**Kick-off: vacuum lifter for glass panes**

Our customer rents lifting gear to glazing contractors. It wants a vacuum lifter that hangs from a site crane, grips a pane by its face and lets the crew set it by hand. Units go out to a different crew each week, get knocked in vans and work in rain and cement dust. We plan 200 a year.

**The lift**
- 800 kg panes, upright or flat, with a holding factor of 2.
- EN 13155 applies. On building sites it asks for two separate vacuum circuits, each holding the load with that factor.
- Tilt from upright to flat, locked at both ends. Full turn in the pane's own plane, locked at every quarter turn and at 45° either way from upright for gable glass. Both by hand, with no powered axis.
- Smallest pane 2.7 x 1.3 m. For long panes the grip must spread to at least 2.8 m overall.
- Crews miss the pane's centre by up to 50 mm.

**Safety**
- 12 V supply on board, with no lead to the ground.
- If the supply fails, the pane stays held and an alarm sounds.
- No single slip of the hand or damaged lead may release a pane.

**Handling**
- Hooks are 1 to 2 t and need 60 mm of clear width.
- It stands up by itself between lifts, and travels standing in a load space 2.7 m long and 1.7 m high.
- 150 kg at most.
- The rental yard must be able to change gripping faces, pumps and hoses with hand tools.

**The maker** is a steel fabricator with a small machine shop. Its deburring drum won't take long or limp pieces, so those are finished by hand.

---

## What the pane does to the lifter

An 800 kg pane weighs 7.85 kN. The lifter must turn a full circle, and its ends sweep a radius of more than a metre, so the hook eye has to stay behind the frame. It ends up 191 mm behind the glass and 767 mm above the hub. A full load therefore hangs atan(191/767) = 14° off plumb when upright, with the gripping faces looking slightly down. The weight splits into 7.6 kN along the glass and 1.9 kN pulling it off.

With friction 0.5 and a factor of 2, the grip must press with 2 x (7.6 / 0.5 + 1.9) = 34 kN. In rain friction can halve, which takes 2 x (7.6 / 0.25 + 1.9) = 65 kN. Flat, the same grip gives a factor of 34.2 / 7.85 = 4.4, so upright sets the size.

## How many cups, and on what frame

I set the alarm at -70 kPa. A 300 mm cup seals on about 280 mm and presses with 0.0616 m² x 70 kPa = 4.3 kN. Dry, that asks for 7.9 cups, so eight.

| Choice | Taken | Alternative | Why it loses |
|---|---|---|---|
| Cups | eight of 300 mm | four sealing on 394 mm | two per circuit: a pane left on one circuit can hinge about their line |
| Long panes | end crossbars that draw out of the rails | fixed rails | at least 2.8 m long, against a 2.7 m load space |
| Turning lock | pin in a plate | friction brake | 390 N m at 107 mm is 3.7 kN; at friction 0.3 that needs 12 kN of clamping by hand |
| Tilt lock | self-closing pawl | plunger pin | someone must line it up exactly |
| Vacuum reserve | closed frame tubes | separate tanks | more joints to leak and more to knock |

Two rails, 364 mm apart, carry four cups on short stubs and four on the crossbars. Each cup floats 10 mm on springs and rocks about 7°, so that it meets a pane that isn't quite parallel.

## Rails and slides, drawn out and flat

The worst bending comes flat, with the crossbars 400 mm out. Each cup then carries 0.98 kN.

- **Rail, 60 x 3 tube:** 0.98 kN x (1,307 + 250) mm = 1.5 kN m beside the centre plate. Over 11,700 mm³ that is 130 MPa. Twice the load gives 261 MPa, under the 355 MPa of S355. The outer cups holding alone give 219 MPa, but 438 MPa at twice the load: **missed**. The rails must be stiffened beside the centre plate, with own weight and an off-centre pane counted in.
- **Slide, 50 x 3 tube:** about 70 MPa at the section weakened by a pin hole and the stop slot.

The slides run in plastic liners and gliders, and lock every 100 mm with a 10 mm ball lock pin.

## Turning about the hub

A 45 mm spindle is screwed to the 12 mm centre plate and runs in a milled hub block with two lined bushes. Upright, it bends by 7.6 kN x 82 mm at the bush nearer the glass: 70 MPa in 42CrMo4.

A 20 mm index pin drops 11 mm into one of six holes on a 107 mm radius. A pane 50 mm off centre puts 3.7 kN on it, or 12 MPa in shear. A cam lever lifts the pin 12.5 mm and stays put, leaving both hands free to turn the pane.

## Tilting, and staying there

The block hangs in a welded fork on a 25 mm hinge pin, 52 mm above the spindle. Upright, the load line passes 100 mm from the hinge and gives 0.79 kN m. The pawl stands on a ledge of the block, 99 mm from the hinge, and takes 8 kN. The hinge then sees about 9 kN of weight plus those 8 kN, 17 kN in all. Half of that, 20 mm from mid cheek to mid bush, bends the pin with about 110 MPa.

Flat, the load tries to swing the block back with 0.43 kN m, and the pawl's lip hooks the grooved spindle nut with about 6 kN, the frame's own weight included. One pawl thus serves both ends, and a spring shuts it. The arm, 60 x 4 tube, sees 1.2 kN m from the pane just above the fork: about 92 MPa with the direct pull.

## Air and current that turn with the pane

Pumps, battery and controls all sit on the turning frame, so no hose or cable crosses a joint to the arm.

- The outer four cups form one circuit and the inner four the other. Each has its own 42 W pump, check valve, filter, gauge and vacuum switch, and a 0.85 litre reserve in a frame upright.
- Control valves latch, so a dead battery vents no cup. A 9 V cell on the relay board then sounds the buzzer.
- Release takes two buttons together, each with its own screened core and relay. Neither vents the cups alone.
- Hoses are 8 mm, with 4 mm ones to the gauges and switches. Those to the outer cups are coiled, to follow the slides.

## What the main pieces are made of

At 200 lifters, tube and sheet need nothing beyond drilling jigs. Only the cups, 1,600 a year, justify a die and a mould.

| Pieces | Material | Process | What it asks of the shape |
|---|---|---|---|
| Rails, uprights, stubs, crossbars, slides, legs | S355 tube | sawn, drilled; slides also slotted | square ends, holes from outside |
| Feet | S235 tube | sawn, drilled | open ends brushed |
| Centre plate | S355 | laser, then machined | faced seats set the end float |
| Fork cheeks | S355 | laser, reamed after welding | pilot holes |
| Hub block, pawl, index cam | C45 | milled | corner radii for the cutter |
| Spindle, hinge pin, index pin | 42CrMo4 | turned | round about one axis |
| Cup backing plates | A356 | gravity die cast, milled | 2° draft |
| Cup pads on discs | silicone on 6061-T6 | pressed round the disc | holes that key the rubber |
| Boxes and lids | DC01, 1.5 mm | laser, folded, bare edges of backs and lids broken by hand | lips for a gasket |

Bushes, pumps, valves, fittings, instruments, battery, pendant, liners and knobs are bought.

## Putting it together, and keeping it going

1. Weld and coat the frame, then stand it on its legs.
2. Fit the spindle, the hub block and its nut.
3. Screw on the control, battery and pump boxes.
4. Hang the arm and fit the hinge pin.
5. Slide in the crossbars and mount the cups.
6. Fit hoses and wiring; connect the battery last.

In the yard, a wing nut frees a cup, and six screws its pad. Two screws free the left pump hood and four the right one. Hoses push in.

## Against the brief

| Target | Verdict |
|---|---|
| 800 kg, factor 2, both circuits | 2.0 upright and 4.4 flat by calculation, with the pane centred and dry; to be proof loaded. **Missed in rain:** about 1.1 upright |
| Factor 2 on each circuit, by EN 13155 | **missed:** at 800 kg, 1.0 upright (0.5 in rain), and 1.9 flat at the inner circuit's two cups nearest the hub; at twice the load on the outer cups alone, the rails yield. Site rating, for a pane on end and 50 mm off centre: about 340 kg, in rain 180 kg, by estimate. Larger cups, set closer together, must give each circuit 2 in rain and 50 mm off centre: about 17.5 kN on the worst cup, so a seal of some 565 mm, to be settled by a wet friction test, at a cost in weight |
| Tilt and its locks | locks met: 0 and 90°; **upright missed:** 14° off plumb; **safe tilting by hand missed:** unlatched, a heavy pane can swing |
| Turning locks | met: 0, 45 and 90° each way, 180°; **safe turning by hand not shown:** unpinned, a pane 50 mm off centre turns itself with 390 N m, so a brake at the hub has to be worked out |
| Smallest pane 2.7 x 1.3 m | met with these cups: 2.42 x 1.17 m over them. The larger ones would span 2.7 x 1.45 m at this spacing; their fit closer together is to be checked |
| Spread 2.8 m | met: 3.22 m |
| 50 mm off centre | index pin holds: 12 MPa in shear, where 42CrMo4 yields above 200; **grip just missed upright:** the worst cup's factor falls to about 1.9 dry, by estimate |
| 12 V on board | met: 9 Ah battery on the frame |
| Held, with alarm, on supply failure | to be tested |
| No release by one slip or one damaged lead | to be tested; **one hand can press both release buttons**, which are 13 mm apart, so they must be parted |
| Hook opening 60 mm wide | **not shown:** 60 mm wide as drawn, 57 mm high, with nothing left for paint and bending; the eye must be wider |
| Stands alone, 2.7 x 1.7 m | met: 2.42 x 1.51 m on plug-in legs |
| 150 kg | estimated at 120 to 136 kg; to be weighed. **Missed with the larger cups**, which add some 50 kg by estimate: would the customer accept that? |
| Rain, dust and knocks | gaskets, grommets and lined bushes; to be tested. The pump hoods' corners are open, so motors and terminals need shielding |
| Yard repairs by hand | met: screws, wing nuts and push-in hoses; thread locker seals the cups' screws again |

Three weak spots stand out. An upright pane leans 14° under full load, the price of a full turn below a single eye. Would the customer accept a taller arm, taken off for travel, to lean less? The tilt has no counterbalance, so a heavy pane needs several people or a supported edge. Unlatched, it can swing into them: a self-locking hand crank must drive the tilt, at a cost in weight. Its gearing, and its place between arm and hub block, have to be worked out for 0.79 kN m upright and 0.43 kN m the other way flat, plus what an off-centre pane adds. And above roughly 800 m, by estimate, the pumps no longer reach their stop point and run the battery down in under an hour: stronger pumps must go in, unless the customer rules out such sites.

## What the model still lacks

Neither the larger cups nor the crank is in the model that follows, nor are the stiffer rails, hub brake, wider eye, parted buttons and pump shielding, and it can't be released without them all.

design.py (build123d, millimetres) builds the pieces and their assembly, and ends with product, the parts list, where each made piece names the folder of its shop programs. Its other words: bodies: what moves as one, the first standing still; joins: how the copies of a body hold; joints: a tree, each at 0 in the pose drawn; stops: copies that meet at the end of a range; followers: pushed along until they touch; springs: their two ends; cables: drawn only; order: each copy with the way it comes from, and how far; show: about six seconds of the product at work; stands: false if it is held, hung or bolted down; mounted: what a wall, door or bench holds; carries: the load of its use; yearly: how many are made in a year; spec: the ratings, loads, sizes and flows of such a product; drives: what moves each axis; tools: tool points with their payload. Part 1 of 4:

FILE: design.py
"""Eight-cup H-frame vacuum glass lifter: 800 kg, 12 V, tilted and turned by hand."""

import math

from build123d import *

# X runs along the rails, the glass lies on the +Y side, and heights are measured from the hub.

RIGHT, LEFT, BACK, FRONT, UP, DOWN = (1, 0, 0), (-1, 0, 0), (0, 1, 0), (0, -1, 0), (0, 0, 1), (0, 0, -1)
SIDES, NAMES = (-1, 1), ("left", "right")
ON, UNDER = (Align.CENTER, Align.CENTER, Align.MIN), (Align.CENTER, Align.CENTER, Align.MAX)
G18, G18_PITCH, G14, G14_PITCH = 9.73, 0.907, 13.16, 1.337  # ISO 228 G1/8 and G1/4, at the air ports
EDGE_BREAK = 0.3  # on the cut edges that a hand meets, of pieces too long or too limp to tumble


def sin(degrees):
    return math.sin(math.radians(degrees))


def cos(degrees):
    return math.cos(math.radians(degrees))


# ---- Frame; the weld beads are left off
TUBE, TUBE_WALL = 60, 3
FACE = TUBE / 2
RAIL_Z, RAIL_END = 182, 1016
RAIL_IN, RAIL_OUT = RAIL_Z - FACE, RAIL_Z + FACE
UPRIGHT_X, RESERVE_X, STUB_X = 183, 548, 403
BAY_X = UPRIGHT_X - FACE
TIP_Z = 515  # ends of stubs and crossbars
CUP_Z, NEAR_CUP_Z = 435, 303  # the two cup holes of a stub or crossbar
PIN_D, PIN_HOLE = 10, 10.3
PIN_GRIP, PIN_TIP = 65, 9  # ball lock pins: the balls clear a coated tube at its upper limit
PLATE_Y, PLATE_T, PLATE_CLIP = 16, 12, 8  # centre plate
PLATE_SEAT, PLATE_SEATS_D = 0.7, (60, 102)  # faced seats for the bush and the spindle's flange, which take the rolled thickness out of the end float
INDEX_R, INDEX_HOLE, INDEX_ANGLES = 107, 20.5, (0, -45, 45, -90, 90, 180)
INDEX_SPOTS = [(INDEX_R * sin(a), INDEX_R * cos(a)) for a in INDEX_ANGLES]
RIVET_NUTS = {4: (6, 8, 5), 5: (7, 9.5, 6.5), 6: (9, 11, 8)}  # by thread: hole, length as set and length of the thread
RIVET_SINK = 0.5
WELD_NUT_AF, WELD_NUT_H, WELD_NUT_PILOT = 11, 5, 8  # DIN 929 M6
HOSE, THIN_HOSE, CORD, POWER_WIRE = 8, 4, 7, 4
CLIP_BAND, CLIP_LEG = 1.2, 8  # P-clips; the leg is from the cable's side to the screw
CORD_CLIP_AT, CABLE_CLIP_AT, HOSE_CLIP_AT, WIRE_CLIP_AT = (-345, 199), (300, 177), (330, -160), (91, -30)  # x and z of what they hold

# ---- Crossbars and their slides
CROSSBAR_X = 1060
CLAMP_W, CLAMP_H, CLAMP_T, CLAMP_R, CLAMP_HOLE = 88, 90, 10, 5, 9
CLAMP_BOLTS = [(y, z) for y in (-35, 35) for z in (-37, 37)]
CLAMP_SCREW_L = 100  # full threads pass the nut's nylon ring on the thickest coated stack
CLAMP_X = CROSSBAR_X - FACE - CLAMP_T
INNER, SLIDE_WALL, LEG_WALL = 50, 3, 2  # EN 10219 tube that runs inside the 60 mm tube, clear of its seam
LINER_BORE, LINER_L, LINER_FLANGE = 50.9, 30, 1.5  # plastic sleeve in the mouth of each rail and lower stub
GLIDER, GLIDER_T, GLIDER_SEAM = 52.4, 8, (12, 1.2)  # plastic plug in the tail of each slide, with a groove a side for the rail's seam
SLIDE_L, SLIDE_TRAVEL, SLIDE_STEP = 630, 400, 100
RAIL_PIN_X = 967
SLIDE_STOP_X, SLIDE_STOP_Z, SLIDE_STOP_D, SLIDE_SLOT = 890, 14, 6, 8  # a screw behind the rail, in a slot
SLIDE_OVER = 1  # the stops lie this far past the first and last pin holes

# ---- Parking legs
LEG_END_Z, LEG_L = -657, 272
FOOT_L, FOOT_WALL = 580, 2
PAD_D, PAD_H, PAD_STUD, PAD_Y, PAD_HOLE = 40, 8, 20, 245, 9  # rubber pads under the feet
HUB_Z = PAD_H + TUBE - LEG_END_Z

# ---- Rotation: spindle, hub block and index pin
JOURNAL, RUN_FIT = 45, 0.04
FLANGE_D, FLANGE_T, FLANGE_HOLE = 100, 10, 11
FLANGE_SCREWS = [(x, z) for x in (-21, 21) for z in (-32, 32)]
MAIN_BUSH = (JOURNAL, 50, 26, 58)  # bore, outside, length, flange
HINGE_BUSH = (25, 28, 21.5, 35)
LATCH_BUSH = (16, 18, 12, 24)
MAIN_FLANGE_T = (MAIN_BUSH[1] - JOURNAL) / 2
BLOCK_W, BLOCK_DEPTH, BLOCK_BOTTOM, BLOCK_TOP = 58, 70, -137, 96
BLOCK_BACK = PLATE_Y + PLATE_SEAT - MAIN_FLANGE_T
BLOCK_FRONT = BLOCK_BACK - BLOCK_DEPTH
NOSE_Y, NOSE_Z, NOSE_R, NOSE_ROOT_Z, NOSE_TOP_Y = -129, 64, 20, 36, -92  # the nose that carries the ledge; its round underside pushes the pawl aside
END_FLOAT = 0.3
SPINDLE_Y = PLATE_Y + PLATE_T - PLATE_SEAT
NUT_Y = BLOCK_FRONT - MAIN_FLANGE_T - END_FLOAT
JOURNAL_L = SPINDLE_Y - NUT_Y
THREAD_D, THREAD_PITCH, THREAD_L, RELIEF_D, RELIEF_W = 40, 1.5, 26, 37.6, 4
NUT_D, NUT_L, NUT_GROOVE_D, NUT_GROOVE, NUT_ROOT_R, NUT_LEAD = 58, THREAD_L, 46, (11, 19), 0.6, 3  # the pawl rides over the chamfer and hooks into the greased groove
NUT_KEY_Z, NUT_KEY_D, NUT_KEY_DEEP = 6, 5, 5  # holes for a pin spanner
NUT_SET_M, NUT_SET_L = 5, 8  # two set screws lock it at whatever angle it seats
NIPPLE_Y = (BLOCK_BACK + BLOCK_FRONT) / 2
INDEX_D, INDEX_BODY_L, INDEX_STEM, INDEX_IN, INDEX_TAIL, INDEX_LEAD = 20, 42, 12, 11, 9, 0.5
INDEX_REAM_DEEP, INDEX_DRILL, INDEX_DEEP, INDEX_STEM_HOLE = 50, 19.7, 62.5, 12.2
INDEX_LIFT, INDEX_SWING, INDEX_ROOT_R = 12.5, 90, 0.8
CAM_R, CAM_W, CAM_HEEL, CAM_NECK, CAM_NECK_W = 8, 24, 14, 29, 20
CAM_LOBE_R = 6
CAM_LOBE = (INDEX_LIFT + CAM_R - CAM_LOBE_R, CAM_LOBE_R - CAM_R)
CAM_SLOT, CAM_ROOT, CAM_PIN, CAM_PIN_HOLE = 12.2, 11, 5, 5.2
CAM_LEAN, CAM_TURN = 14, 30  # the knob leans up and to the left
INDEX_TIP_Y = PLATE_Y + INDEX_IN
CAM_Y = BLOCK_FRONT - CAM_R
INDEX_PIVOT = INDEX_TIP_Y - CAM_Y
INDEX_SPRING = dict(wire=1.6, outer=18, active_coils=6, free_length=46, fitted_length=INDEX_DEEP + INDEX_TIP_Y - BLOCK_BACK - INDEX_BODY_L)
KNOB_D, KNOB_H, KNOB_M, KNOB_DEEP = 40, 37, 12, 21  # DIN 319

# ---- Tilt: arm, fork and latch
HINGE_Y, HINGE_Z, TILT = -32, 52, 90
TILT_OVER = 1  # the stops lie this far past both locked angles, so that the pawl has room to drop in
HINGE_D, HINGE_RECESS_D, HINGE_RECESS = HINGE_BUSH[0], 36, 1.2
HINGE_TAP_DEEP, HINGE_DRILL_DEEP = 25, 31
END_WASHER_D, END_WASHER_T, END_WASHER_HOLE = 45, 3, 10.5
ARM_Y, ARM_WALL, ARM_FOOT, ARM_TOP = -135, 4, 170, 707
ARM_CAP, ARM_CAP_T = 56, 3
EYE_D, EYE_R, EYE_Z, EYE_LEG = 20, 40, 737, 97  # 60 mm inside, for a 1 to 2 t hook
EYE_Y, EYE_LEAN = -110, 6  # it leans toward the glass as far as the turning frame's hoses allow
CHEEK_T, CHEEK_TOP, CHEEK_HUB_R, CHEEK_TOE_Y, CHEEK_TOE_R = 15, 245, 28, -52, 25
CHEEK_BACK = [(-88, 166), (ARM_Y + FACE, 200)]
FORK_X = FACE + CHEEK_T
FORK_SCATTER = 2.6  # the welded fork may be so much wider, by the limits of its tube and plates
HINGE_L, HINGE_SET_M, HINGE_SET_L = 2 * FORK_X + FORK_SCATTER + 0.8, 8, 20
STOP_R, STOP_ANGLE, STOP_HEAD, STOP_REACH = 38, 45, 16, 42  # a screw head in a notch of each cheek
STOP_Y, STOP_Z = HINGE_Y + STOP_R * cos(STOP_ANGLE), HINGE_Z + STOP_R * sin(STOP_ANGLE)
STOP_TAP_DEEP, STOP_DRILL_DEEP = 19, 24
BRIDGE_L, BRIDGE_T, BRIDGE_LEAN = 40, 4, 30
BRIDGE_Y = ARM_Y - FACE + BRIDGE_T * cos(BRIDGE_LEAN)  # its inner upper edge meets the end of the arm
BRIDGE_END = (BRIDGE_Y + BRIDGE_L * sin(BRIDGE_LEAN), ARM_FOOT - BRIDGE_L * cos(BRIDGE_LEAN))
LATCH_Y, LATCH_Z, LATCH_D = -106, 151, LATCH_BUSH[0]  # inboard of the lip, so that the load draws the pawl shut
# The pawl's sizes are (y, z) from its shaft
PAWL_W, PAWL_FRONT, PAWL_BACK, PAWL_TOP, PAWL_PIN, PAWL_BOLT_Z, PAWL_BOLT_HEAD = 50, -19, 16, 14, 6, -21, 7.5
PAWL_HEEL, PAWL_SOLE, SOLE_LEAN, PAWL_PLAY = (-16, -68), 7, 16, 0.1
SOLE_WAY = Vector(-cos(SOLE_LEAN), sin(SOLE_LEAN))
PAWL_LIP, PAWL_LAND = (-1.8, HINGE_Z + HINGE_Y - NUT_Y + NUT_GROOVE[1] - LATCH_Z - 2 * PAWL_PLAY), 2
PAWL_THROAT, PAWL_ROOT_R, PAWL_NECK, MILLED_R = (-8.5, -30), 1, (-4, -24), 11
PAWL_TAIL, PAWL_TAIL_W, PAWL_TAIL_ROOT = (ARM_Y + FACE - LATCH_Y, 40), 10, 9  # shut, its tail lies on the back of the arm
BRIDGE_FROM_LATCH = (LATCH_Y - BRIDGE_END[0], LATCH_Z - BRIDGE_END[1])
LATCH_OPEN = math.degrees(math.acos((PAWL_BOLT_HEAD - PAWL_FRONT) / math.hypot(*BRIDGE_FROM_LATCH)) - math.atan2(*BRIDGE_FROM_LATCH[::-1]))  # the pawl's bolt meets the bridge
SHAFT_X, SHAFT_FLATS, SHAFT_M, SHAFT_RELIEF_D, SHAFT_RELIEF_W = FORK_X + 2.5, 13, 12, 9.4, 3
SHIM = (LATCH_D, 22, 1)  # DIN 988, picked to leave the shaft 0.4 to 1 of end float in any fork
LEVER_L, LEVER_LEAN, LEVER_T, LEVER_HUB_R, LEVER_END_R, FLAT_PLAY = 101, 35, 12, 16, 13, 0.2
CRANK_L, CRANK_T, CRANK_END_R = 26, 5, 8
ANCHOR_D, ANCHOR_L, ANCHOR_NECK, ANCHOR_GROOVE, ANCHOR_END = 5, 12, 3.2, 1.6, 2  # DIN 1469 pin for the spring's hook
SHAFT_SEATS, SHAFT_THREADS = (CRANK_T - 2, LEVER_T - SHAFT_RELIEF_W), (34, 25)  # lengths of the flats and threads, left and right
LEVER_TIP = (LEVER_L * cos(90 + LEVER_LEAN), LEVER_L * sin(90 + LEVER_LEAN), 0)
TILT_KNOB_X = 112
POST_Y, POST_Z, POST_D = -150, 345, 6
LATCH_SPRING_X, LATCH_WIRE = -SHAFT_X - ANCHOR_L + ANCHOR_END, 1.4
LATCH_SPRING_ENDS = (Vector(LATCH_SPRING_X, LATCH_Y + CRANK_L, LATCH_Z), Vector(LATCH_SPRING_X, POST_Y, POST_Z))
LATCH_SPRING_WAY = (LATCH_SPRING_ENDS[1] - LATCH_SPRING_ENDS[0]).normalized()
LATCH_SPRING_FROM = LATCH_SPRING_ENDS[0] - LATCH_SPRING_WAY * (ANCHOR_NECK + LATCH_WIRE) / 2  # its hooks pass round the anchor and the post
LATCH_SPRING_TO = LATCH_SPRING_ENDS[1] + LATCH_SPRING_WAY * (POST_D + LATCH_WIRE) / 2
LATCH_SPRING = dict(wire=LATCH_WIRE, outer=9, active_coils=104, free_length=162, fitted_length=(LATCH_SPRING_TO - LATCH_SPRING_FROM).length)

# ---- Cups; their own z runs from the back of the pad toward the tube
CUP_D, CUP_H, CUP_Y = 300, 28, 61
DISC_D, DISC_T, PAD_FLOOR = 208, 12, 17
DISC_KEYS, DISC_KEY_D, DISC_PORT = [(98 * cos(a), 98 * sin(a)) for a in range(15, 360, 30)], 6, 12  # the rubber runs through these holes and lines the port
PAD_BACK = [(92, 0), (92.5, 4), (105, 4), (114, -4), (120, -14.5), (CUP_D / 2, 2 - CUP_H)]  # it wraps over the disc's rim
PAD_INSIDE = [(CUP_D / 2 - 2, -CUP_H), (122, -19.5), (112, -PAD_FLOOR)]
RIB_RADII, RIB_W, RIB_H, RIB_GAP = (20, 45, 80, 101, 121), 7, 6, 6  # the glass bears on these rings, and the last keeps the skirt off it
DOWEL_X, DOWEL_D, DOWEL_L, DOWEL_HOLE, DOWEL_DEEP = -20, 6, 14, 6.5, 7  # the pad goes on one way only, port to port
BACKING_D, BACKING_T, BACKING_STOCK, DRAFT = 182, 9, 1.5, 2
CUP_SCREWS = [(79 * cos(a), 79 * sin(a)) for a in (-45, 0, 45, 135, 180, 225)]
CUP_SCREW_HOLE = 9
EAR_X, EAR_T, EAR_L, EAR_END_Z, EAR_TOP, CAST_R, ROOT_R = 31, 12, 152, 26, 78, 2.5, 1.5
GUSSET_Y, GUSSET_T, GUSSET_TOP, GUSSET_END = 24, 6, 44, 64
FLOAT, FLOAT_SLOT = 10, 14.3
PIVOT_D, PIVOT_L = 14, 13  # sleeves on the cup's bolt
CUP_BOLT_L = 110  # full threads pass the wing nut's nylon ring on the widest coated tube
SEAT_Y, SEAT_D, SEAT_DEEP = 49, 27, 4  # spring seats
BUMP_Y, BUMP_D, BUMP_TOP = 72, 12, 20.5  # bosses that end the rocking
BUMP_EDGE = (BUMP_Y + BUMP_D / 2, CUP_Y - BUMP_TOP)
ROCK = math.degrees(math.atan2(*BUMP_EDGE[::-1]) - math.asin(FACE / math.hypot(*BUMP_EDGE)))
CUP_SPRING = dict(wire=2.2, outer=24, active_coils=3.5, free_length=34, fitted_length=CUP_Y - FACE - BACKING_T + SEAT_DEEP)
PORT_X, PORT_D, PORT_SEAT_D, PORT_SEAT = 62, 8, 16, 1  # spot face to ISO 1179-1
RING_BORE, RING_CORD, RING_GROOVE_W, RING_GROOVE_DEEP = 14, 2, 2.8, 1.5
# x, z, side of the port, and the way the valve points
CUPS = [(-CROSSBAR_X, CUP_Z, 1, 280), (-CROSSBAR_X, -CUP_Z, 1, 0), (CROSSBAR_X, CUP_Z, -1, 232), (CROSSBAR_X, -CUP_Z, -1, 190),
        (-STUB_X, CUP_Z, -1, 250), (STUB_X, CUP_Z, 1, 293), (-STUB_X, -NEAR_CUP_Z, -1, 184), (STUB_X, -NEAR_CUP_Z, 1, 325)]

# ---- Air fittings
BORE, STUD_L, SOCKET_DEEP, FITTING_AF = 6, 6, 8, 14
BIG_STUD_L, BIG_TAP_DEEP, BIG_CORE, BIG_AF = 9, 12, 11.8, 17  # the same for G1/4
FITTING_L, HOSE_IN = 21, 18.5
ELBOW_H, ELBOW_L = 15, 23.5
RESERVE_HOLE, PORT_SLEEVE_D, PORT_SLEEVE_L, PORT_SLEEVE_DEEP, PORT_SLEEVE_VENT = 22, 21.8, 66, (16, 38), 6  # welded through each reserve
RED_D, RED_H, RED_L = 21, 20, 15  # the red filter elbow on each cup
EXTENSION_L, NIPPLE_L = 28, 17
VALVE_L, VALVE_AF, VALVE_BALL, VALVE_STEM, VALVE_H, VALVE_HANDLE = 32, 16, 8.4, 5, 23, 34
MANIFOLD, MANIFOLD_L = 22, 68
MANIFOLD_PORTS = [(-16, 1), (16, 1), (0, -1)]  # along it, and which side
MANIFOLD_BORE, MANIFOLD_TAP_DEEP, MANIFOLD_PORT_DEEP, MANIFOLD_GALLERIES = 8.8, 10.5, 12, (22, 39)
DRAIN_Z, DRAIN_L = -141, 8  # a plug at the foot of each reserve
MANIFOLD_X = RESERVE_X - PORT_SLEEVE_L / 2 - NIPPLE_L - MANIFOLD_L / 2

# ---- Control and battery boxes; their own z runs from the rail outward
SHEET, BEND_R = 1.5, 1.5
BOX_W, BOX_H, BOX_FRONT, BEVEL, BOX_TAIL = 264, 166, -62, 43, 42
BOX_LIP, LID_H, OPENING = 20, 121, (10, 114)  # the lips that the lid seals on, and the opening between the lower and the upper
GASKET_T, GASKET_SQUEEZE, GASKET_EDGE = 2, 0.6, 4
LIP_Y = BOX_FRONT + SHEET + GASKET_T - GASKET_SQUEEZE
LID_SCREWS = [(x, z) for x in (-122, 122) for z in (13, 110)]
BOX_SCREW_X, FLOOR_SCREW = 100, (120, 3)  # into the back of the rail, and through the floor under a plugged hole for the driver
M4_HOLE, M5_HOLE, M6_HOLE, CLINCH_HOLE, STANDOFF_D = 4.5, 5.5, 6.6, 6.4, 4.2
CORD_HOLE, THIN_HOLE, DRIVER_HOLE, GROMMET_LIP = 14, 10, 13, 2  # each grommet grips its lead
PANEL_W, PANEL_H, PANEL_T = 262, 55, 1
BEVEL_PLANE = Plane((0, BOX_FRONT + BEVEL / 2, BOX_H - BEVEL / 2), x_dir=RIGHT, z_dir=(0, -1, 1))
BUZZER_X, BUZZER_HOLE, SWITCH_X, SWITCH_HOLE = -82, 22.3, 108, 12.2
GAUGES_AT, GAUGE, METER_X, METER = ((70, 11.5), (70, -11.5)), (34, 16, 18), -28, (44, 20, 22)  # width, height and depth of the cases
SENSOR_X, SENSOR_D, SENSOR_L, SENSOR_Z = 44, 34, 65, 48  # the vacuum switches on the lid
SENSOR_PORT, SENSOR_LEAD, SENSOR_SCREW, SENSOR_LEAD_D = -18, 4, 20, 8
BOSS_D, BOSS_PROUD, PORT_HOLE = 16, 0.5, 16.5  # a unit's port passes through the sheet, so that its fitting seals on the unit itself
BOARD_W, BOARD_H, BOARD_T, BOARD_Z, BOARD_R, BOARD_HOLE, STANDOFF_L = 160, 90, 1.6, 61, 3, 3.2, 10
BOARD_SCREWS = [(x, y) for x in (-75, 0, 75) for y in (-40, 40)]
BOARD_Y = FACE + SHEET - STANDOFF_L
# The board's plugs, from its middle: x, y and number of poles
PLUGS = {"supply": (56, 34, 2), "pendant": (-48, 34, 8), "left pump": (-54, -34, 4), "right pump": (54, -34, 4), "left switch": (-22, -36, 2), "right switch": (22, -36, 2),
         "left gauge": (16, 34, 3), "right gauge": (32, 34, 3), "buzzer": (-72, 24, 2), "meter": (-16, 34, 2)}
CORD_ENTRIES = {"left pump": (-100, 26), "right pump": (100, 26), "pendant": (-96, 95)}
THIN_ENTRIES = {"left switch": (-116, 56), "right switch": (116, 56), "left gauge": (70, 130), "right gauge": (70, 114), "plus": (98, 115), "minus": (98, 80)}
BATTERY, BATTERY_X, BATTERY_Z, BATTERY_TAB = (151, 94, 65), -17, 64, (62, 50, 6)  # 12 V 9 Ah case
STRAP_W, STRAP_FOOT, STRAP_PLAY, STRAP_TAB, STRAP_TAB_W, STRAP_SCREW_X = 50, 18, 0.3, 20, 40, 86
CHARGER, CHARGER_X, CHARGER_Z, CHARGER_SCREWS, INLET = (32, 76, 60), 95, 74, 30, (14, 26)  # IEC 60320 C8 inlet
BREAKER_AT, BREAKER_HOLE, BATTERY_ENTRIES = (95, 19), 10.2, {"plus": (70, 29), "minus": (70, 13)}

# ---- Pump boxes; their own x runs from the upright outward
HOOD_W, HOOD_H, HOOD_FRONT, HOOD_R = 130, 180, -58, 1
HOOD_X = UPRIGHT_X + FACE
BASE_T, BASE_TAIL, BASE_TAB_W, BASE_TAB_L, BASE_PLAY, BASE_SCREW_Z, HOOD_SCREW_Y = 3, 53, 24, 80, 0.2, 65, -42  # a driver reaches the hood's screws in front of the rails
BASE_END = HOOD_H / 2 - SHEET - BASE_PLAY
PUMP_X, PUMP_Z, PUMP_CASE, PUMP_HEAD, PUMP_PORT_Y, MOTOR_D, MOTOR_L = 60, 22, 56, 66, -37, 48, 66
PUMP_SCREWS = [(PUMP_X + x, PUMP_Z + z) for x in (-20, 20) for z in (-20, 20)]
FILTER_AT, FILTER_L, CHECK_L = (PUMP_X + PUMP_HEAD / 2 + ELBOW_H, -42), 24, 28
EXHAUST_AT, EXHAUST_L, EXHAUST_HOLE = (PUMP_X - PUMP_HEAD / 2 - ELBOW_H, PUMP_Z), 30, 13.5
PUMP_ENTRY, TERMINAL_AT, TERMINAL = (119, 35), (109, -11), (20, 28, 14)
CONTROL_AT, CONTROL_PORT_X, CONTROL_LUG_X = (96, 66), 12, 25  # the valve between reserve and cups
BUSHING_HOLE, BUSHING_BORE, BUSHING_BARB = 12.7, 9.7, 0.4  # for the pump's cable
LUG_X, LUG, LUG_TAP = 13.5, (9, 12, 9), 11  # mounting lugs of the filter and the valve, and the depth of the other units' threads
UNIT_SCREWS = [*PUMP_SCREWS, TERMINAL_AT, *[(x + s * reach, z) for (x, z), reach in ((FILTER_AT, LUG_X), (CONTROL_AT, CONTROL_LUG_X)) for s in SIDES]]
UNIT_PORTS = [FILTER_AT, *[(CONTROL_AT[0] + s * CONTROL_PORT_X, CONTROL_AT[1]) for s in SIDES]]
FLANGE_W, FLANGE_L, FLANGE_LEG, FLANGE_SCREW_Z, FLANGE_EYE, FLANGE_SHEET = 40, 228, 24, 106, 8, 2  # on the right box

# ---- Tray and pendant
TRAY_X, TRAY_L, TRAY_W, TRAY_FRONT, TRAY_BACK = -350, 268, 56, (16, 33), (28, 45)
TRAY_SCREWS = (5, 115)  # from its middle, inboard of the slide
PENDANT_AT, PENDANT_W, PENDANT_L, PENDANT_D = (400, -59, -149), 58, 196, 46
BUTTON_D, BUTTON_Z, SLEEVE_D, SLEEVE_L = 18, (-73, -104, -135, -166), 20, 103


# ================================================================ Steelwork

def square_tube(size, wall, start, end):
    """A length of cold-formed square tube along X."""
    with BuildPart() as tube:
        with BuildSketch(Plane.YZ.offset(start)):
            RectangleRounded(size, size, 2 * wall)
            RectangleRounded(size - 2 * wall, size - 2 * wall, wall, mode=Mode.SUBTRACT)
        extrude(amount=end - start)
    return tube.part


def deburred_tube(size, wall, start, end):
    """The same, with the edges of its ends broken inside and out."""
    with BuildPart() as tube:
        add(square_tube(size, wall, start, end))
        chamfer(tube.edges().filter_by(Plane.YZ), EDGE_BREAK)
    return tube.part


def drilled(blank, holes):
    """The blank with its holes: each is (mouth, direction, diameter, depth, tapped), and the diameter of its countersink if it has one."""
    with BuildPart() as piece:
        add(blank)
        for mouth, way, d, depth, _, *sinks in holes:
            with Locations(Plane(mouth, z_dir=way)):
                Cylinder(d / 2, depth, align=ON, mode=Mode.SUBTRACT)
                for sink in sinks:
                    Cone(sink / 2, d / 2, (sink - d) / 2, align=ON, mode=Mode.SUBTRACT)
    return piece.part


def cross_hole(x, size=TUBE):
    return ((x, -size / 2, 0), BACK, PIN_HOLE, size, False)


def wall_hole(x, side, d, across=0):
    """A hole in the wall that faces this side."""
    middle = Vector(x, across, 0) if side in (UP, DOWN) else Vector(x, 0, across)
    return (tuple(middle + Vector(side) * FACE), tuple(-Vector(side)), d, 2 * TUBE_WALL, False)


def nut_seat(x, side, thread, across=0):
    """A hole that takes a rivet nut flush with the wall."""
    d = RIVET_NUTS[thread][0]
    return (*wall_hole(x, side, d, across), d + 2 * RIVET_SINK)


def clip_screw(at, d):
    """Where the screw stands, below what its clip holds."""
    return at[0], at[1] - d / 2 - CLIP_LEG


CORD_SCREW, CABLE_SCREW, HOSE_SCREW = clip_screw(CORD_CLIP_AT, CORD), clip_screw(CABLE_CLIP_AT, CORD), clip_screw(HOSE_CLIP_AT, HOSE)
RAIL_HOLES = [hole for s in SIDES for hole in (cross_hole(s * RAIL_PIN_X), wall_hole(s * SLIDE_STOP_X, BACK, WELD_NUT_PILOT, s * SLIDE_STOP_Z),
                                               nut_seat(s * BOX_SCREW_X, BACK, 6), nut_seat(s * FLOOR_SCREW[0], UP, 6, FLOOR_SCREW[1]))]
UPPER_RAIL_HOLES = RAIL_HOLES + [nut_seat(CORD_SCREW[0], BACK, 4, CORD_SCREW[1] - RAIL_Z), *[nut_seat(s * CABLE_SCREW[0], BACK, 4, CABLE_SCREW[1] - RAIL_Z) for s in SIDES]]
LOWER_RAIL_HOLES = RAIL_HOLES + [hole for s, x in zip(SIDES, TRAY_SCREWS) for hole in (nut_seat(-TRAY_X - x, DOWN, 5), nut_seat(s * HOSE_SCREW[0], BACK, 4, -HOSE_SCREW[1] - RAIL_Z))]
LEFT_UPRIGHT_HOLES = [nut_seat(s * BASE_SCREW_Z, BACK, 6) for s in SIDES]
RIGHT_UPRIGHT_HOLES = LEFT_UPRIGHT_HOLES + [nut_seat(s * FLANGE_SCREW_Z, FRONT, 5) for s in SIDES]
RESERVE_HOLES = [((0, 0, -FACE), UP, RESERVE_HOLE, TUBE, False), ((DRAIN_Z, FACE, 0), FRONT, G18, 2 * TUBE_WALL, True)]
STUB_HOLES = [cross_hole(z) for z in (NEAR_CUP_Z, CUP_Z)]
CROSSBAR_HOLES = [cross_hole(s * z) for s in SIDES for z in (NEAR_CUP_Z, CUP_Z)]
SLIDE_HOLES = [cross_hole(RAIL_PIN_X - CLAMP_X - k, INNER) for k in range(0, SLIDE_TRAVEL + 1, SLIDE_STEP)]
LEG_HOLES = [cross_hole(-CUP_Z - LEG_END_Z, INNER)]
FOOT_HOLES = [((s * PAD_Y, 0, -FACE), UP, PAD_HOLE, 2 * FOOT_WALL, False) for s in SIDES]
ARM_HOLES = [wall_hole(POST_Z - ARM_FOOT, FRONT, WELD_NUT_PILOT, POST_Y - ARM_Y)]
SLOT_MIDDLE, SLOT_L = SLIDE_STOP_X - CLAMP_X - SLIDE_TRAVEL / 2, SLIDE_TRAVEL + 2 * SLIDE_OVER + SLIDE_STOP_D


def make_upper_rail():
    return drilled(square_tube(TUBE, TUBE_WALL, -RAIL_END, RAIL_END), UPPER_RAIL_HOLES)


def make_lower_rail():
    return drilled(square_tube(TUBE, TUBE_WALL, -RAIL_END, RAIL_END), LOWER_RAIL_HOLES)


def make_left_upright():
    return drilled(square_tube(TUBE, TUBE_WALL, -RAIL_IN, RAIL_IN), LEFT_UPRIGHT_HOLES)


def make_right_upright():
    return drilled(square_tube(TUBE, TUBE_WALL, -RAIL_IN, RAIL_IN), RIGHT_UPRIGHT_HOLES)


def make_reserve_upright():
    """Welded tight between the rails, it holds 0.85 litres of vacuum for its circuit."""
    return drilled(square_tube(TUBE, TUBE_WALL, -RAIL_IN, RAIL_IN), RESERVE_HOLES)


PORT_SLEEVE_VENT_HOLE = ((-PORT_SLEEVE_D / 2, 0, 0), RIGHT, PORT_SLEEVE_VENT, PORT_SLEEVE_D, False)


def make_port_sleeve():
    """Its upper thread opens into the reserve; the lower one is blind, and only carries the outer cups' fitting."""
    with BuildPart() as sleeve:
        Cylinder(PORT_SLEEVE_D / 2, PORT_SLEEVE_L)
        chamfer(sleeve.edges().filter_by(GeomType.CIRCLE), 0.5)
        for s, deep in zip(SIDES, PORT_SLEEVE_DEEP):
            with Locations(Plane((0, 0, s * PORT_SLEEVE_L / 2), z_dir=(0, 0, -s))):
                Cylinder(G14 / 2, BIG_TAP_DEEP, align=ON, mode=Mode.SUBTRACT)
                Cylinder(BIG_CORE / 2, deep, align=ON, mode=Mode.SUBTRACT)
    return drilled(sleeve.part, [PORT_SLEEVE_VENT_HOLE])


def make_stub():
    return drilled(deburred_tube(TUBE, TUBE_WALL, RAIL_OUT, TIP_Z), STUB_HOLES)


def make_crossbar():
    return drilled(square_tube(TUBE, TUBE_WALL, -TIP_Z, TIP_Z), CROSSBAR_HOLES)


def make_slide_tube():
    with BuildPart() as tube:
        add(drilled(square_tube(INNER, SLIDE_WALL, -SLIDE_L, 0), SLIDE_HOLES))
        with BuildSketch(Plane.XZ.offset(-INNER / 2)):
            with Locations((SLOT_MIDDLE, SLIDE_STOP_Z)):
                SlotOverall(SLOT_L, SLIDE_SLOT)
        extrude(amount=2 * SLIDE_WALL, mode=Mode.SUBTRACT)
    return tube.part


def make_leg():
    return drilled(square_tube(INNER, LEG_WALL, 0, LEG_L), LEG_HOLES)


def make_foot():
    return drilled(deburred_tube(TUBE, FOOT_WALL, -FOOT_L / 2, FOOT_L / 2), FOOT_HOLES)


def make_clamp_plate():
    with BuildPart() as plate:
        with BuildSketch():
            RectangleRounded(CLAMP_W, CLAMP_H, CLAMP_R)
            with Locations(*CLAMP_BOLTS):
                Circle(CLAMP_HOLE / 2, mode=Mode.SUBTRACT)
        extrude(amount=CLAMP_T)
    return plate.part


WIRE_CLIP_HOLE = ((WIRE_CLIP_AT[0] - POWER_WIRE - CLIP_LEG, -WIRE_CLIP_AT[1], PLATE_T), DOWN, 4, 7, True)


def make_centre_plate():
    with BuildPart() as plate:
        with BuildSketch() as outline:
            Rectangle(2 * BAY_X, 2 * RAIL_IN)
            chamfer(outline.vertices(), PLATE_CLIP)
            with Locations(*INDEX_SPOTS):
                Circle(INDEX_HOLE / 2, mode=Mode.SUBTRACT)
            with Locations(*FLANGE_SCREWS):
                Circle(10 / 2, mode=Mode.SUBTRACT)
        extrude(amount=PLATE_T)
        for z, d in zip((0, PLATE_T), PLATE_SEATS_D):
            with Locations((0, 0, z)):
                Cylinder(d / 2, 2 * PLATE_SEAT, mode=Mode.SUBTRACT)
        with Locations((0, 0, PLATE_T - PLATE_SEAT)):
            CounterSinkHole(JOURNAL / 2, JOURNAL / 2 + 1, counter_sink_angle=90)
    return drilled(plate.part, [WIRE_CLIP_HOLE])


# ================================================================ Rotation

def turned(profile):
    """A solid of revolution about Z from (radius, z) points."""
    with BuildPart() as piece:
        with BuildSketch(Plane.XZ):
            Polygon(*profile, align=None)
        revolve(axis=Axis.Z)
    return piece.part


def make_spindle():
    """The journal's root is the pilot in the centre plate; the nut seats on its far shoulder."""
    r, end = (JOURNAL - RUN_FIT) / 2, JOURNAL_L + THREAD_L
    with BuildPart() as spindle:
        with BuildSketch(Plane.XZ) as section:
            Polygon((0, -FLANGE_T), (FLANGE_D / 2 - 1, -FLANGE_T), (FLANGE_D / 2, 1 - FLANGE_T), (FLANGE_D / 2, -0.5), (FLANGE_D / 2 - 0.5, 0), (r, 0),
                    (r, JOURNAL_L - 0.5), (r - 0.5, JOURNAL_L), (RELIEF_D / 2, JOURNAL_L), (RELIEF_D / 2, JOURNAL_L + RELIEF_W), (THREAD_D / 2, JOURNAL_L + RELIEF_W),
                    (THREAD_D / 2, end - 1), (THREAD_D / 2 - 1, end), (0, end), align=None)
            fillet(section.vertices().sort_by_distance((r, 0))[0], 1)
        revolve(axis=Axis.Z)
        with Locations(*FLANGE_SCREWS):
            Hole(FLANGE_HOLE / 2)
    return spindle.part


NUT_HOLES = [hole for s in SIDES for hole in (((0, s * NUT_D / 2, NUT_KEY_Z), (0, -s, 0), NUT_SET_M, (NUT_D - THREAD_D) / 2 + 2, True),
                                              ((s * NUT_D / 2, 0, NUT_KEY_Z), (-s, 0, 0), NUT_KEY_D, NUT_KEY_DEEP, False))]


def make_spindle_nut():
    bore, rim, root = THREAD_D / 2, NUT_D / 2, NUT_GROOVE_D / 2
    with BuildPart() as nut:
        with BuildSketch(Plane.XZ) as section:
            Polygon((bore, 0), (rim, 0), (rim, NUT_GROOVE[0]), (root, NUT_GROOVE[0]), (root, NUT_GROOVE[1]), (rim, NUT_GROOVE[1]),
                    (rim, NUT_L - NUT_LEAD), (rim - NUT_LEAD, NUT_L), (bore, NUT_L), align=None)
            fillet([section.vertices().sort_by_distance((root, z))[0] for z in NUT_GROOVE], NUT_ROOT_R)
        revolve(axis=Axis.Z)
    return drilled(nut.part, NUT_HOLES)


def block_outline():
    """The hub block from the side, as (y, z). The ledge lies square to the line from the pawl's sole to its shaft."""
    heel = Vector(LATCH_Y, LATCH_Z - PAWL_PLAY) + Vector(PAWL_HEEL)
    notch, tip = heel - SOLE_WAY * 8, heel + SOLE_WAY * (NOSE_Y - heel.X) / SOLE_WAY.X
    with BuildSketch() as outline:
        Polygon((BLOCK_BACK, BLOCK_BOTTOM), (BLOCK_BACK, BLOCK_TOP), (NOSE_TOP_Y, BLOCK_TOP), notch, tip, (NOSE_Y, NOSE_Z), (BLOCK_FRONT, NOSE_ROOT_Z), (BLOCK_FRONT, BLOCK_BOTTOM), align=None)
        for corner, radius in ((notch, MILLED_R), (tip, 1), ((NOSE_Y, NOSE_Z), NOSE_R), ((BLOCK_FRONT, NOSE_ROOT_Z), MILLED_R)):
            fillet(outline.vertices().sort_by_distance(corner)[0], radius)
    return outline.sketch


def make_hub_block():
    with BuildPart() as block:
        extrude(Plane.YZ * block_outline(), amount=BLOCK_W / 2, both=True)
        for y, out in ((BLOCK_BACK, BACK), (BLOCK_FRONT, FRONT)):
            with Locations(Plane((0, y, 0), z_dir=out)):
                CounterSinkHole(MAIN_BUSH[1] / 2, MAIN_BUSH[1] / 2 + 1, BLOCK_DEPTH / 2, 90)
        with Locations(Plane((0, BLOCK_BACK, -INDEX_R), z_dir=FRONT)):
            Cylinder(INDEX_D / 2, INDEX_REAM_DEEP, align=ON, mode=Mode.SUBTRACT)
            Cylinder(INDEX_DRILL / 2, INDEX_DEEP, align=ON, mode=Mode.SUBTRACT)
            Cylinder(INDEX_STEM_HOLE / 2, BLOCK_DEPTH, align=ON, mode=Mode.SUBTRACT)
        for s in SIDES:
            with Locations(Plane((s * BLOCK_W / 2, HINGE_Y, HINGE_Z), z_dir=(-s, 0, 0))):
                Cylinder(HINGE_BUSH[1] / 2, BLOCK_W / 2, align=ON, mode=Mode.SUBTRACT)
                Cylinder(HINGE_RECESS_D / 2, HINGE_RECESS, align=ON, mode=Mode.SUBTRACT)
            with Locations(Plane((s * BLOCK_W / 2, STOP_Y, STOP_Z), z_dir=(-s, 0, 0))):
                Cylinder(10 / 2, STOP_TAP_DEEP, align=ON, mode=Mode.SUBTRACT)
                Cylinder(8.5 / 2, STOP_DRILL_DEEP, align=ON, mode=Mode.SUBTRACT)
            with Locations(Plane((s * BLOCK_W / 2, NIPPLE_Y, 0), z_dir=(-s, 0, 0))):  # grease goes in between the two bushes
                Cylinder(6 / 2, BLOCK_W / 4, align=ON, mode=Mode.SUBTRACT)
    return block.part


INDEX_HOLES = [((-INDEX_STEM / 2, 0, INDEX_PIVOT), RIGHT, CAM_PIN, INDEX_STEM, False)]
INDEX_PROFILE = [(0, 0), ((INDEX_D - RUN_FIT) / 2 - INDEX_LEAD, 0), ((INDEX_D - RUN_FIT) / 2, INDEX_LEAD), ((INDEX_D - RUN_FIT) / 2, INDEX_BODY_L), (INDEX_STEM / 2, INDEX_BODY_L),
                 (INDEX_STEM / 2, INDEX_PIVOT + INDEX_TAIL - 1), (INDEX_STEM / 2 - 1, INDEX_PIVOT + INDEX_TAIL), (0, INDEX_PIVOT + INDEX_TAIL)]


def make_index_pin():
    with BuildPart() as pin:
        with BuildSketch(Plane.XZ) as section:
            Polygon(*INDEX_PROFILE, align=None)
            fillet(section.vertices().sort_by_distance((INDEX_STEM / 2, INDEX_BODY_L))[0], INDEX_ROOT_R)
        revolve(axis=Axis.Z)
    return drilled(pin.part, INDEX_HOLES)


CAM_WAY = Vector(-sin(CAM_LEAN), cos(CAM_LEAN), 0)
CAM_HOLES = [(tuple(CAM_WAY * CAM_NECK), tuple(-CAM_WAY), KNOB_M, CAM_NECK - CAM_R, True)]


def cam_outline():
    """It rests on its flat; swung a quarter turn, it has lifted the pin and stands on its lobe, 8 degrees past centre."""
    right, left = (CAM_WAY * CAM_NECK + Vector(CAM_WAY.Y, -CAM_WAY.X, 0) * s * CAM_NECK_W / 2 for s in (1, -1))
    with BuildSketch() as outline:
        with BuildLine():
            Polyline(right, left, (-CAM_HEEL, -CAM_R), (CAM_LOBE[0], -CAM_R))
            lobe = CenterArc(CAM_LOBE, CAM_LOBE_R, -90, 120)
            Line(lobe @ 1, right)
        make_face()
    return outline.sketch


def make_index_cam():
    with BuildPart() as cam:
        extrude(cam_outline(), amount=CAM_W / 2, both=True)
        Hole(CAM_PIN_HOLE / 2)
        with Locations((0, INDEX_STEM / 2, 0)):  # the slot's floor meets the stem at the end of the swing
            Box(4 * CAM_HEEL, CAM_NECK, CAM_SLOT, align=(Align.CENTER, Align.MAX, Align.CENTER), mode=Mode.SUBTRACT)
        with BuildSketch(Plane.XZ):  # room for the stem's tail, which meets its end at rest
            with Locations((-CAM_HEEL, 0)):
                SlotCenterToCenter(2 * CAM_HEEL, CAM_SLOT)
        extrude(amount=-CAM_ROOT, mode=Mode.SUBTRACT)
    return drilled(cam.part, CAM_HOLES)


# ================================================================ Tilt

def make_arm_tube():
    return drilled(deburred_tube(TUBE, ARM_WALL, 0, ARM_TOP - ARM_FOOT), ARM_HOLES)


def make_arm_cap():
    with BuildPart() as cap:
        with BuildSketch():
            RectangleRounded(ARM_CAP, ARM_CAP, 1.5 * ARM_WALL)
        extrude(amount=ARM_CAP_T)
    return cap.part


def make_lifting_eye():
    with BuildPart() as eye:
        with BuildLine() as path:
            Line((-EYE_R, -EYE_LEG), (-EYE_R, 0))
            CenterArc((0, 0), EYE_R, 180, -180)
            Line((EYE_R, 0), (EYE_R, -EYE_LEG))
        with BuildSketch(Plane((-EYE_R, -EYE_LEG, 0), z_dir=BACK)):
            Circle(EYE_D / 2)
        sweep(path=path.line)
    return eye.part


def stop_flank(angle, side, along):
    """A point on a flank of the cheek's notch, which lies against the stop screw's head."""
    return (HINGE_Y + along * cos(angle) - side * STOP_HEAD / 2 * sin(angle), HINGE_Z + along * sin(angle) + side * STOP_HEAD / 2 * cos(angle))


STOP_FLANKS = ((STOP_ANGLE + TILT_OVER, 1), (STOP_ANGLE - TILT - TILT_OVER, -1))
CHEEK_HEEL = stop_flank(*STOP_FLANKS[1], STOP_REACH)
HINGE_SET_HOLE = ((HINGE_Y, CHEEK_HEEL[1], CHEEK_T / 2), BACK, HINGE_SET_M, HINGE_Z - CHEEK_HEEL[1] - HINGE_D / 4, True)


def cheek_plate():
    """Drawn as (y, z) from the hub."""
    root = math.sqrt(CHEEK_HUB_R ** 2 - (STOP_HEAD / 2) ** 2)
    (upright, flat), heel = STOP_FLANKS, CHEEK_HEEL
    shift = Vector(-cos(BRIDGE_LEAN), -sin(BRIDGE_LEAN)) * BRIDGE_T
    with BuildPart() as cheek:
        with BuildSketch() as outline:
            with BuildLine():
                Polyline(stop_flank(*upright, root), stop_flank(*upright, STOP_REACH), *CHEEK_BACK, (ARM_Y + FACE, CHEEK_TOP), (ARM_Y - FACE, CHEEK_TOP),
                         Vector(BRIDGE_Y, ARM_FOOT) + shift, Vector(BRIDGE_END) + shift, (CHEEK_TOE_Y, heel[1]), heel, stop_flank(*flat, root))
                ThreePointArc(stop_flank(*flat, root), (HINGE_Y + CHEEK_HUB_R, HINGE_Z), stop_flank(*upright, root))
            make_face()
            fillet(outline.vertices().sort_by_distance((CHEEK_TOE_Y, heel[1]))[0], CHEEK_TOE_R)
            fillet(outline.vertices().group_by(Axis.Y)[-1], ARM_WALL)
            with Locations((HINGE_Y, HINGE_Z)):
                Circle(HINGE_D / 2, mode=Mode.SUBTRACT)
            with Locations((LATCH_Y, LATCH_Z)):
                Circle(LATCH_BUSH[1] / 2, mode=Mode.SUBTRACT)
        extrude(amount=CHEEK_T)
    return cheek.part


def make_fork_cheek():
    return drilled(cheek_plate(), [HINGE_SET_HOLE])


def make_fork_bridge():
    with BuildPart() as bridge:
        Box(TUBE, BRIDGE_L, BRIDGE_T, align=(Align.CENTER, Align.MAX, Align.MIN))
    return bridge.part


def make_hinge_pin():
    """Longer than the widest fork, so that its end washers never pinch the hinge; a set screw in each cheek keeps it from turning."""
    with BuildPart() as pin:
        Cylinder((HINGE_D - RUN_FIT) / 2, HINGE_L)
        chamfer(pin.edges().filter_by(GeomType.CIRCLE), 1)
        for s in SIDES:
            with Locations(Plane((0, 0, s * HINGE_L / 2), z_dir=(0, 0, -s))):
                Cylinder(10 / 2, HINGE_TAP_DEEP, align=ON, mode=Mode.SUBTRACT)
                Cylinder(8.5 / 2, HINGE_DRILL_DEEP, align=ON, mode=Mode.SUBTRACT)
    return pin.part


def make_end_washer():
    with BuildPart() as washer:
        Cylinder(END_WASHER_D / 2, END_WASHER_T, align=ON)
        Hole(END_WASHER_HOLE / 2)
    return washer.part

PAWL_HOLES = [((PAWL_FRONT, 0, 0), RIGHT, PAWL_PIN, PAWL_BACK - PAWL_FRONT + 1, False), ((PAWL_FRONT, PAWL_BOLT_Z, 0), RIGHT, 12, PAWL_BACK - PAWL_FRONT - 6, True)]


def pawl_outline():
    """The pawl from the side, without its throat. Upright, its sole stands on the ledge; on the way to flat, the spindle nut runs up the ramp from heel to lip."""
    (pad_y, pad_z), (lip_y, lip_z) = PAWL_TAIL, PAWL_LIP
    brow, knee, hip, root = (PAWL_FRONT, PAWL_TOP), (PAWL_FRONT, PAWL_THROAT[1] - 10), (PAWL_BACK, -9), (PAWL_TAIL_ROOT, PAWL_TOP)
    with BuildSketch() as outline:
        Polygon(brow, knee, Vector(PAWL_HEEL) + SOLE_WAY * PAWL_SOLE, PAWL_HEEL, (lip_y, lip_z - PAWL_LAND), PAWL_LIP, PAWL_NECK, hip,
                (pad_y + PAWL_TAIL_W, pad_z + 8), (pad_y, pad_z + 8), PAWL_TAIL, root, align=None)
        fillet([outline.vertices().sort_by_distance(corner)[0] for corner in (brow, knee, PAWL_NECK, hip, root)], MILLED_R)
    return outline.sketch


def make_pawl():
    with BuildPart() as pawl:
        extrude(pawl_outline(), amount=PAWL_W / 2, both=True)
        with BuildSketch():  # the throat leaves the lip that hooks the spindle nut, and reaches past the sweep of the block's nose
            with Locations((PAWL_THROAT[0], PAWL_LIP[1])):
                RectangleRounded(PAWL_BACK, PAWL_THROAT[1] - PAWL_LIP[1], PAWL_ROOT_R, align=Align.MIN)
        extrude(amount=PAWL_W / 2, both=True, mode=Mode.SUBTRACT)
        Hole(LATCH_D / 2)
    return drilled(pawl.part, PAWL_HOLES)


SHAFT_HOLES = [((LATCH_D / 2, 0, 0), LEFT, PAWL_PIN, LATCH_D, False)]


def shaft_end(seat, thread_length):
    """One end of the latch shaft as (radius, distance from the middle)."""
    shoulder = SHAFT_X + seat
    tip = shoulder + thread_length
    return [((LATCH_D - RUN_FIT) / 2, shoulder - 0.3), ((LATCH_D - RUN_FIT) / 2 - 0.3, shoulder), (SHAFT_RELIEF_D / 2, shoulder), (SHAFT_RELIEF_D / 2, shoulder + SHAFT_RELIEF_W),
            (SHAFT_M / 2, shoulder + SHAFT_RELIEF_W), (SHAFT_M / 2, tip - 1.2), (SHAFT_M / 2 - 1.2, tip), (0, tip)]


def make_latch_shaft():
    with BuildPart() as shaft:
        left, right = (shaft_end(*lengths) for lengths in zip(SHAFT_SEATS, SHAFT_THREADS))
        add(turned([(r, -z) for r, z in left[::-1]] + right))
        for end in SIDES:  # two flats at each end drive the lever and the crank
            with Locations(*[(s * (SHAFT_FLATS + LATCH_D) / 2, 0, end * (SHAFT_X + LATCH_D)) for s in SIDES]):
                Box(LATCH_D, LATCH_D, 2 * LATCH_D, mode=Mode.SUBTRACT)
    return drilled(shaft.part, SHAFT_HOLES)


def arm_on_flats(length, angle, end_r, end_hole, thickness):
    """A tapered arm with round ends, on the latch shaft's flats."""
    taper = math.degrees(math.acos((LEVER_HUB_R - end_r) / length))
    end = (length * cos(angle), length * sin(angle))
    with BuildPart() as arm:
        with BuildSketch():
            with BuildLine():
                hub = CenterArc((0, 0), LEVER_HUB_R, angle + taper, 360 - 2 * taper)
                tip = CenterArc(end, end_r, angle - taper, 2 * taper)
                Line(hub @ 1, tip @ 0)
                Line(tip @ 1, hub @ 0)
            make_face()
            with Locations(end):
                Circle(end_hole / 2, mode=Mode.SUBTRACT)
        extrude(amount=thickness)
        with BuildSketch():
            Circle((LATCH_D + FLAT_PLAY) / 2)
            Rectangle(SHAFT_FLATS + FLAT_PLAY, 2 * LATCH_D, mode=Mode.INTERSECT)
        extrude(amount=thickness, mode=Mode.SUBTRACT)
    return arm.part


def make_latch_lever():
    return arm_on_flats(LEVER_L, 90 + LEVER_LEAN, LEVER_END_R, KNOB_M, LEVER_T)


def make_spring_crank():
    return arm_on_flats(CRANK_L, 0, CRANK_END_R, ANCHOR_D, CRANK_T)


def coil_spring(spring):
    with BuildPart() as coil:
        Cylinder(spring["outer"] / 2, spring["fitted_length"], align=ON)
        Hole(spring["outer"] / 2 - spring["wire"])
    return coil.part


def make_latch_spring():
    """Its hooks are drawn as notches"""
    ends = ((ANCHOR_NECK, ANCHOR_D, 0, 1), (POST_D, POST_D, LATCH_SPRING["fitted_length"], -1))
    return drilled(coil_spring(LATCH_SPRING), [((0, -TUBE / 2, z + s * (neck + LATCH_WIRE) / 2), BACK, d, TUBE, False) for neck, d, z, s in ends])


def make_index_spring():
    return coil_spring(INDEX_SPRING)


def make_cup_spring():
    return coil_spring(CUP_SPRING)


# ================================================================ Cups

DOWEL_SEAT = ((DOWEL_X, 0, DISC_T), DOWN, DOWEL_HOLE, DOWEL_DEEP, False)


def make_cup_disc():
    with BuildPart() as disc:
        Cylinder(DISC_D / 2, DISC_T, align=ON)
        with Locations(*CUP_SCREWS):
            Hole(8 / 2)
        with Locations(*DISC_KEYS):
            Hole(DISC_KEY_D / 2)
        with Locations((PORT_X, 0)):
            Hole(DISC_PORT / 2)
    return drilled(disc.part, [DOWEL_SEAT])


def make_cup_pad():
    """Vulcanised round the primed disc, whose underside is z = 0. The lip seals; under vacuum the glass comes to lie on the rings."""
    from_back = Plane((0, 0, DISC_T), x_dir=RIGHT, z_dir=FRONT)
    with BuildPart() as pad:
        with BuildSketch(from_back) as section:
            Polygon((0, -PAD_FLOOR), *PAD_INSIDE[::-1], (CUP_D / 2, -CUP_H), *PAD_BACK[::-1], (DISC_D / 2, 0), (DISC_D / 2, -DISC_T), (0, -DISC_T), align=None)
            fillet([section.vertices().sort_by_distance(corner)[0] for corner in PAD_BACK[2:5]], 12)
            fillet([section.vertices().sort_by_distance(corner)[0] for corner in (PAD_BACK[1], PAD_INSIDE[-1])], 2)
        revolve(axis=Axis.Z)
        with BuildPart() as rings:
            with BuildSketch(from_back):
                with Locations(*[(r, -PAD_FLOOR) for r in RIB_RADII]):
                    Trapezoid(RIB_W, RIB_H, 80, rotation=180, align=(Align.CENTER, Align.MIN))
            revolve(axis=Axis.Z)
            with BuildSketch(from_back):  # a channel across them lets the air pass
                with Locations((0, -PAD_FLOOR - RIB_H)):
                    Trapezoid(RIB_GAP + 2, RIB_H, 80, align=(Align.CENTER, Align.MIN))
            extrude(amount=CUP_D / 2, both=True, mode=Mode.SUBTRACT)
        with Locations(*DISC_KEYS):
            Cylinder(DISC_KEY_D / 2, DISC_T, align=ON)
        with Locations((PORT_X, 0)):
            Cylinder(DISC_PORT / 2, DISC_T, align=ON)
            Hole(PORT_D / 2)
    return pad.part


def backing_casting(stock=0.0):
    """The backing plate as it leaves the die, with this much stock on its underside."""
    lean = math.tan(math.radians(DRAFT))
    rise = (EAR_TOP - BACKING_T) * lean
    with BuildPart() as ears:
        with BuildSketch(Plane.YZ):
            with BuildLine():
                end = EAR_L / 2 - (EAR_END_Z - BACKING_T) * lean
                Polyline((-end, EAR_END_Z), (-EAR_L / 2, BACKING_T), (EAR_L / 2, BACKING_T), (end, EAR_END_Z))
                ThreePointArc((end, EAR_END_Z), (0, EAR_TOP), (-end, EAR_END_Z))
            make_face()
        extrude(amount=2 * EAR_X)
        with BuildSketch(Plane.XZ):
            Polygon((EAR_X, BACKING_T), (EAR_X + EAR_T, BACKING_T), (EAR_X + EAR_T - rise, EAR_TOP + 1), (EAR_X + rise, EAR_TOP + 1), align=None)
        extrude(amount=EAR_L, both=True, mode=Mode.INTERSECT)
        fillet([e for e in ears.edges() if e.bounding_box().max.Z > BACKING_T + 1], CAST_R)
    with BuildPart() as gusset:
        with BuildSketch(Plane.XZ):
            Polygon((EAR_X + EAR_T / 2, BACKING_T), (GUSSET_END, BACKING_T), (GUSSET_END - 1, BACKING_T + 3), (EAR_X + EAR_T / 2, GUSSET_TOP), align=None)
        extrude(amount=GUSSET_T, both=True)
        with BuildSketch(Plane.YZ):
            with Locations((0, BACKING_T)):
                Trapezoid(GUSSET_T, GUSSET_TOP - BACKING_T, 90 - DRAFT, align=(Align.CENTER, Align.MIN))
        extrude(amount=GUSSET_END, mode=Mode.INTERSECT)
    with BuildPart() as braced:
        add(ears.part)
        with Locations((0, -GUSSET_Y), (0, GUSSET_Y)):
            add(gusset.part)
        side = braced.faces().filter_by(lambda face: face.normal_at().X > 0.99).sort_by(SortBy.AREA)[-1]
        fillet([e for e in side.edges().filter_by(GeomType.LINE) if abs(abs(e.center().Y) - GUSSET_Y) < GUSSET_T and e.center().Z > BACKING_T + 1], ROOT_R + 0.5)
    with BuildPart() as casting:
        with Locations((0, 0, -stock)):
            Cone(BACKING_D / 2 + stock * lean, BACKING_D / 2 - BACKING_T * lean, BACKING_T + stock, align=ON)
        fillet(casting.edges().group_by(Axis.Z)[-1], CAST_R / 2)
        with PolarLocations(0, 2):
            add(braced.part)
            with Locations((0, BUMP_Y, BACKING_T)):
                Cone(BUMP_D / 2 + 1, BUMP_D / 2, BUMP_TOP - BACKING_T, align=ON)
        top = casting.faces().filter_by(Plane.XY).sort_by(SortBy.AREA)[-2]
        fillet([edge for root in top.inner_wires() for edge in root.edges()], ROOT_R)
        with Locations((0, -SEAT_Y, BACKING_T), (0, SEAT_Y, BACKING_T)):
            Cone(SEAT_D / 2, SEAT_D / 2 + 0.3, SEAT_DEEP, align=UNDER, mode=Mode.SUBTRACT)
        fillet(casting.edges().filter_by(GeomType.CIRCLE).filter_by_position(Axis.Z, 1, BACKING_T - SEAT_DEEP), ROOT_R)
    return casting.part


def make_backing_plate():
    with BuildPart() as plate:
        add(backing_casting())
        with Locations(*CUP_SCREWS):
            Hole(CUP_SCREW_HOLE / 2)
        with Locations((PORT_X, 0, BACKING_T)):
            CounterBoreHole(G18 / 2, PORT_SEAT_D / 2, PORT_SEAT)
        with Locations((DOWEL_X, 0)):
            Hole(DOWEL_D / 2)
        with BuildSketch():  # groove for the O-ring round the port
            with Locations((PORT_X, 0)):
                Circle(RING_BORE / 2 + RING_GROOVE_W)
                Circle(RING_BORE / 2, mode=Mode.SUBTRACT)
        extrude(amount=RING_GROOVE_DEEP, mode=Mode.SUBTRACT)
        with BuildSketch(Plane.YZ):  # the cup floats and rocks on its sleeves in these slots
            with Locations((0, CUP_Y - FLOAT / 2)):
                SlotOverall(FLOAT + PIVOT_D, FLOAT_SLOT, rotation=90)
        extrude(amount=EAR_X + EAR_T, both=True, mode=Mode.SUBTRACT)
    return plate.part


def make_pivot_sleeve():
    """The wing nut draws two of them against the tube, and leaves the cup free."""
    with BuildPart() as sleeve:
        Cylinder(PIVOT_D / 2, PIVOT_L, align=ON)
        chamfer(sleeve.edges().filter_by(GeomType.CIRCLE), 0.3)
        Hole(PIN_HOLE / 2)
    return sleeve.part


MANIFOLD_ENDS = ((G14, BIG_TAP_DEEP, BIG_CORE, MANIFOLD_GALLERIES[0]), (G18, MANIFOLD_TAP_DEEP, MANIFOLD_BORE, MANIFOLD_GALLERIES[1]))  # thread and passage, each with its depth
MANIFOLD_HOLES = [((x, 0, side * MANIFOLD / 2), (0, 0, -side), G18, MANIFOLD_TAP_DEEP, True) for x, side in MANIFOLD_PORTS]


def make_manifold():
    """Two galleries that don't meet: the short one leads the reserve to the first port, the long one joins the other three for the inner cups."""
    with BuildPart() as manifold:
        Box(MANIFOLD_L, MANIFOLD, MANIFOLD)
        for s, (size, deep, core, length) in zip(SIDES, MANIFOLD_ENDS):
            with Locations(Plane((s * MANIFOLD_L / 2, 0, 0), z_dir=(-s, 0, 0))):
                Cylinder(core / 2, length, align=ON, mode=Mode.SUBTRACT)
                Cylinder(size / 2, deep, align=ON, mode=Mode.SUBTRACT)
        for mouth, way, *_ in MANIFOLD_HOLES:
            with Locations(Plane(mouth, z_dir=way)):
                Cylinder(MANIFOLD_BORE / 2, MANIFOLD_PORT_DEEP, align=ON, mode=Mode.SUBTRACT)
    return drilled(manifold.part, MANIFOLD_HOLES)


# ================================================================ Sheet metal

def folded(corners, thickness=SHEET, radius=BEND_R):
    """The section of a folded sheet. The corners run along one face, and the metal lies to their left."""
    points = [Vector(corner) for corner in corners]
    ways = [(b - a).normalized() for a, b in zip(points, points[1:])]
    pairs = list(zip([ways[0], *ways], [*ways, ways[-1]]))
    others = [p + Vector(-(a + b).Y, (a + b).X) * thickness / (1 + a.dot(b)) for p, (a, b) in zip(points, pairs)]
    with BuildSketch() as section:
        with BuildLine():
            Polyline(*points, *others[::-1], close=True)
        make_face()
        for near, far, (a, b) in list(zip(points, others, pairs))[1:-1]:
            inside, outside = (far, near) if a.cross(b).Z > 0 else (near, far)
            fillet(section.vertices().sort_by_distance(inside)[0], radius)
            fillet(section.vertices().sort_by_distance(outside)[0], radius + thickness)
    return section.sketch
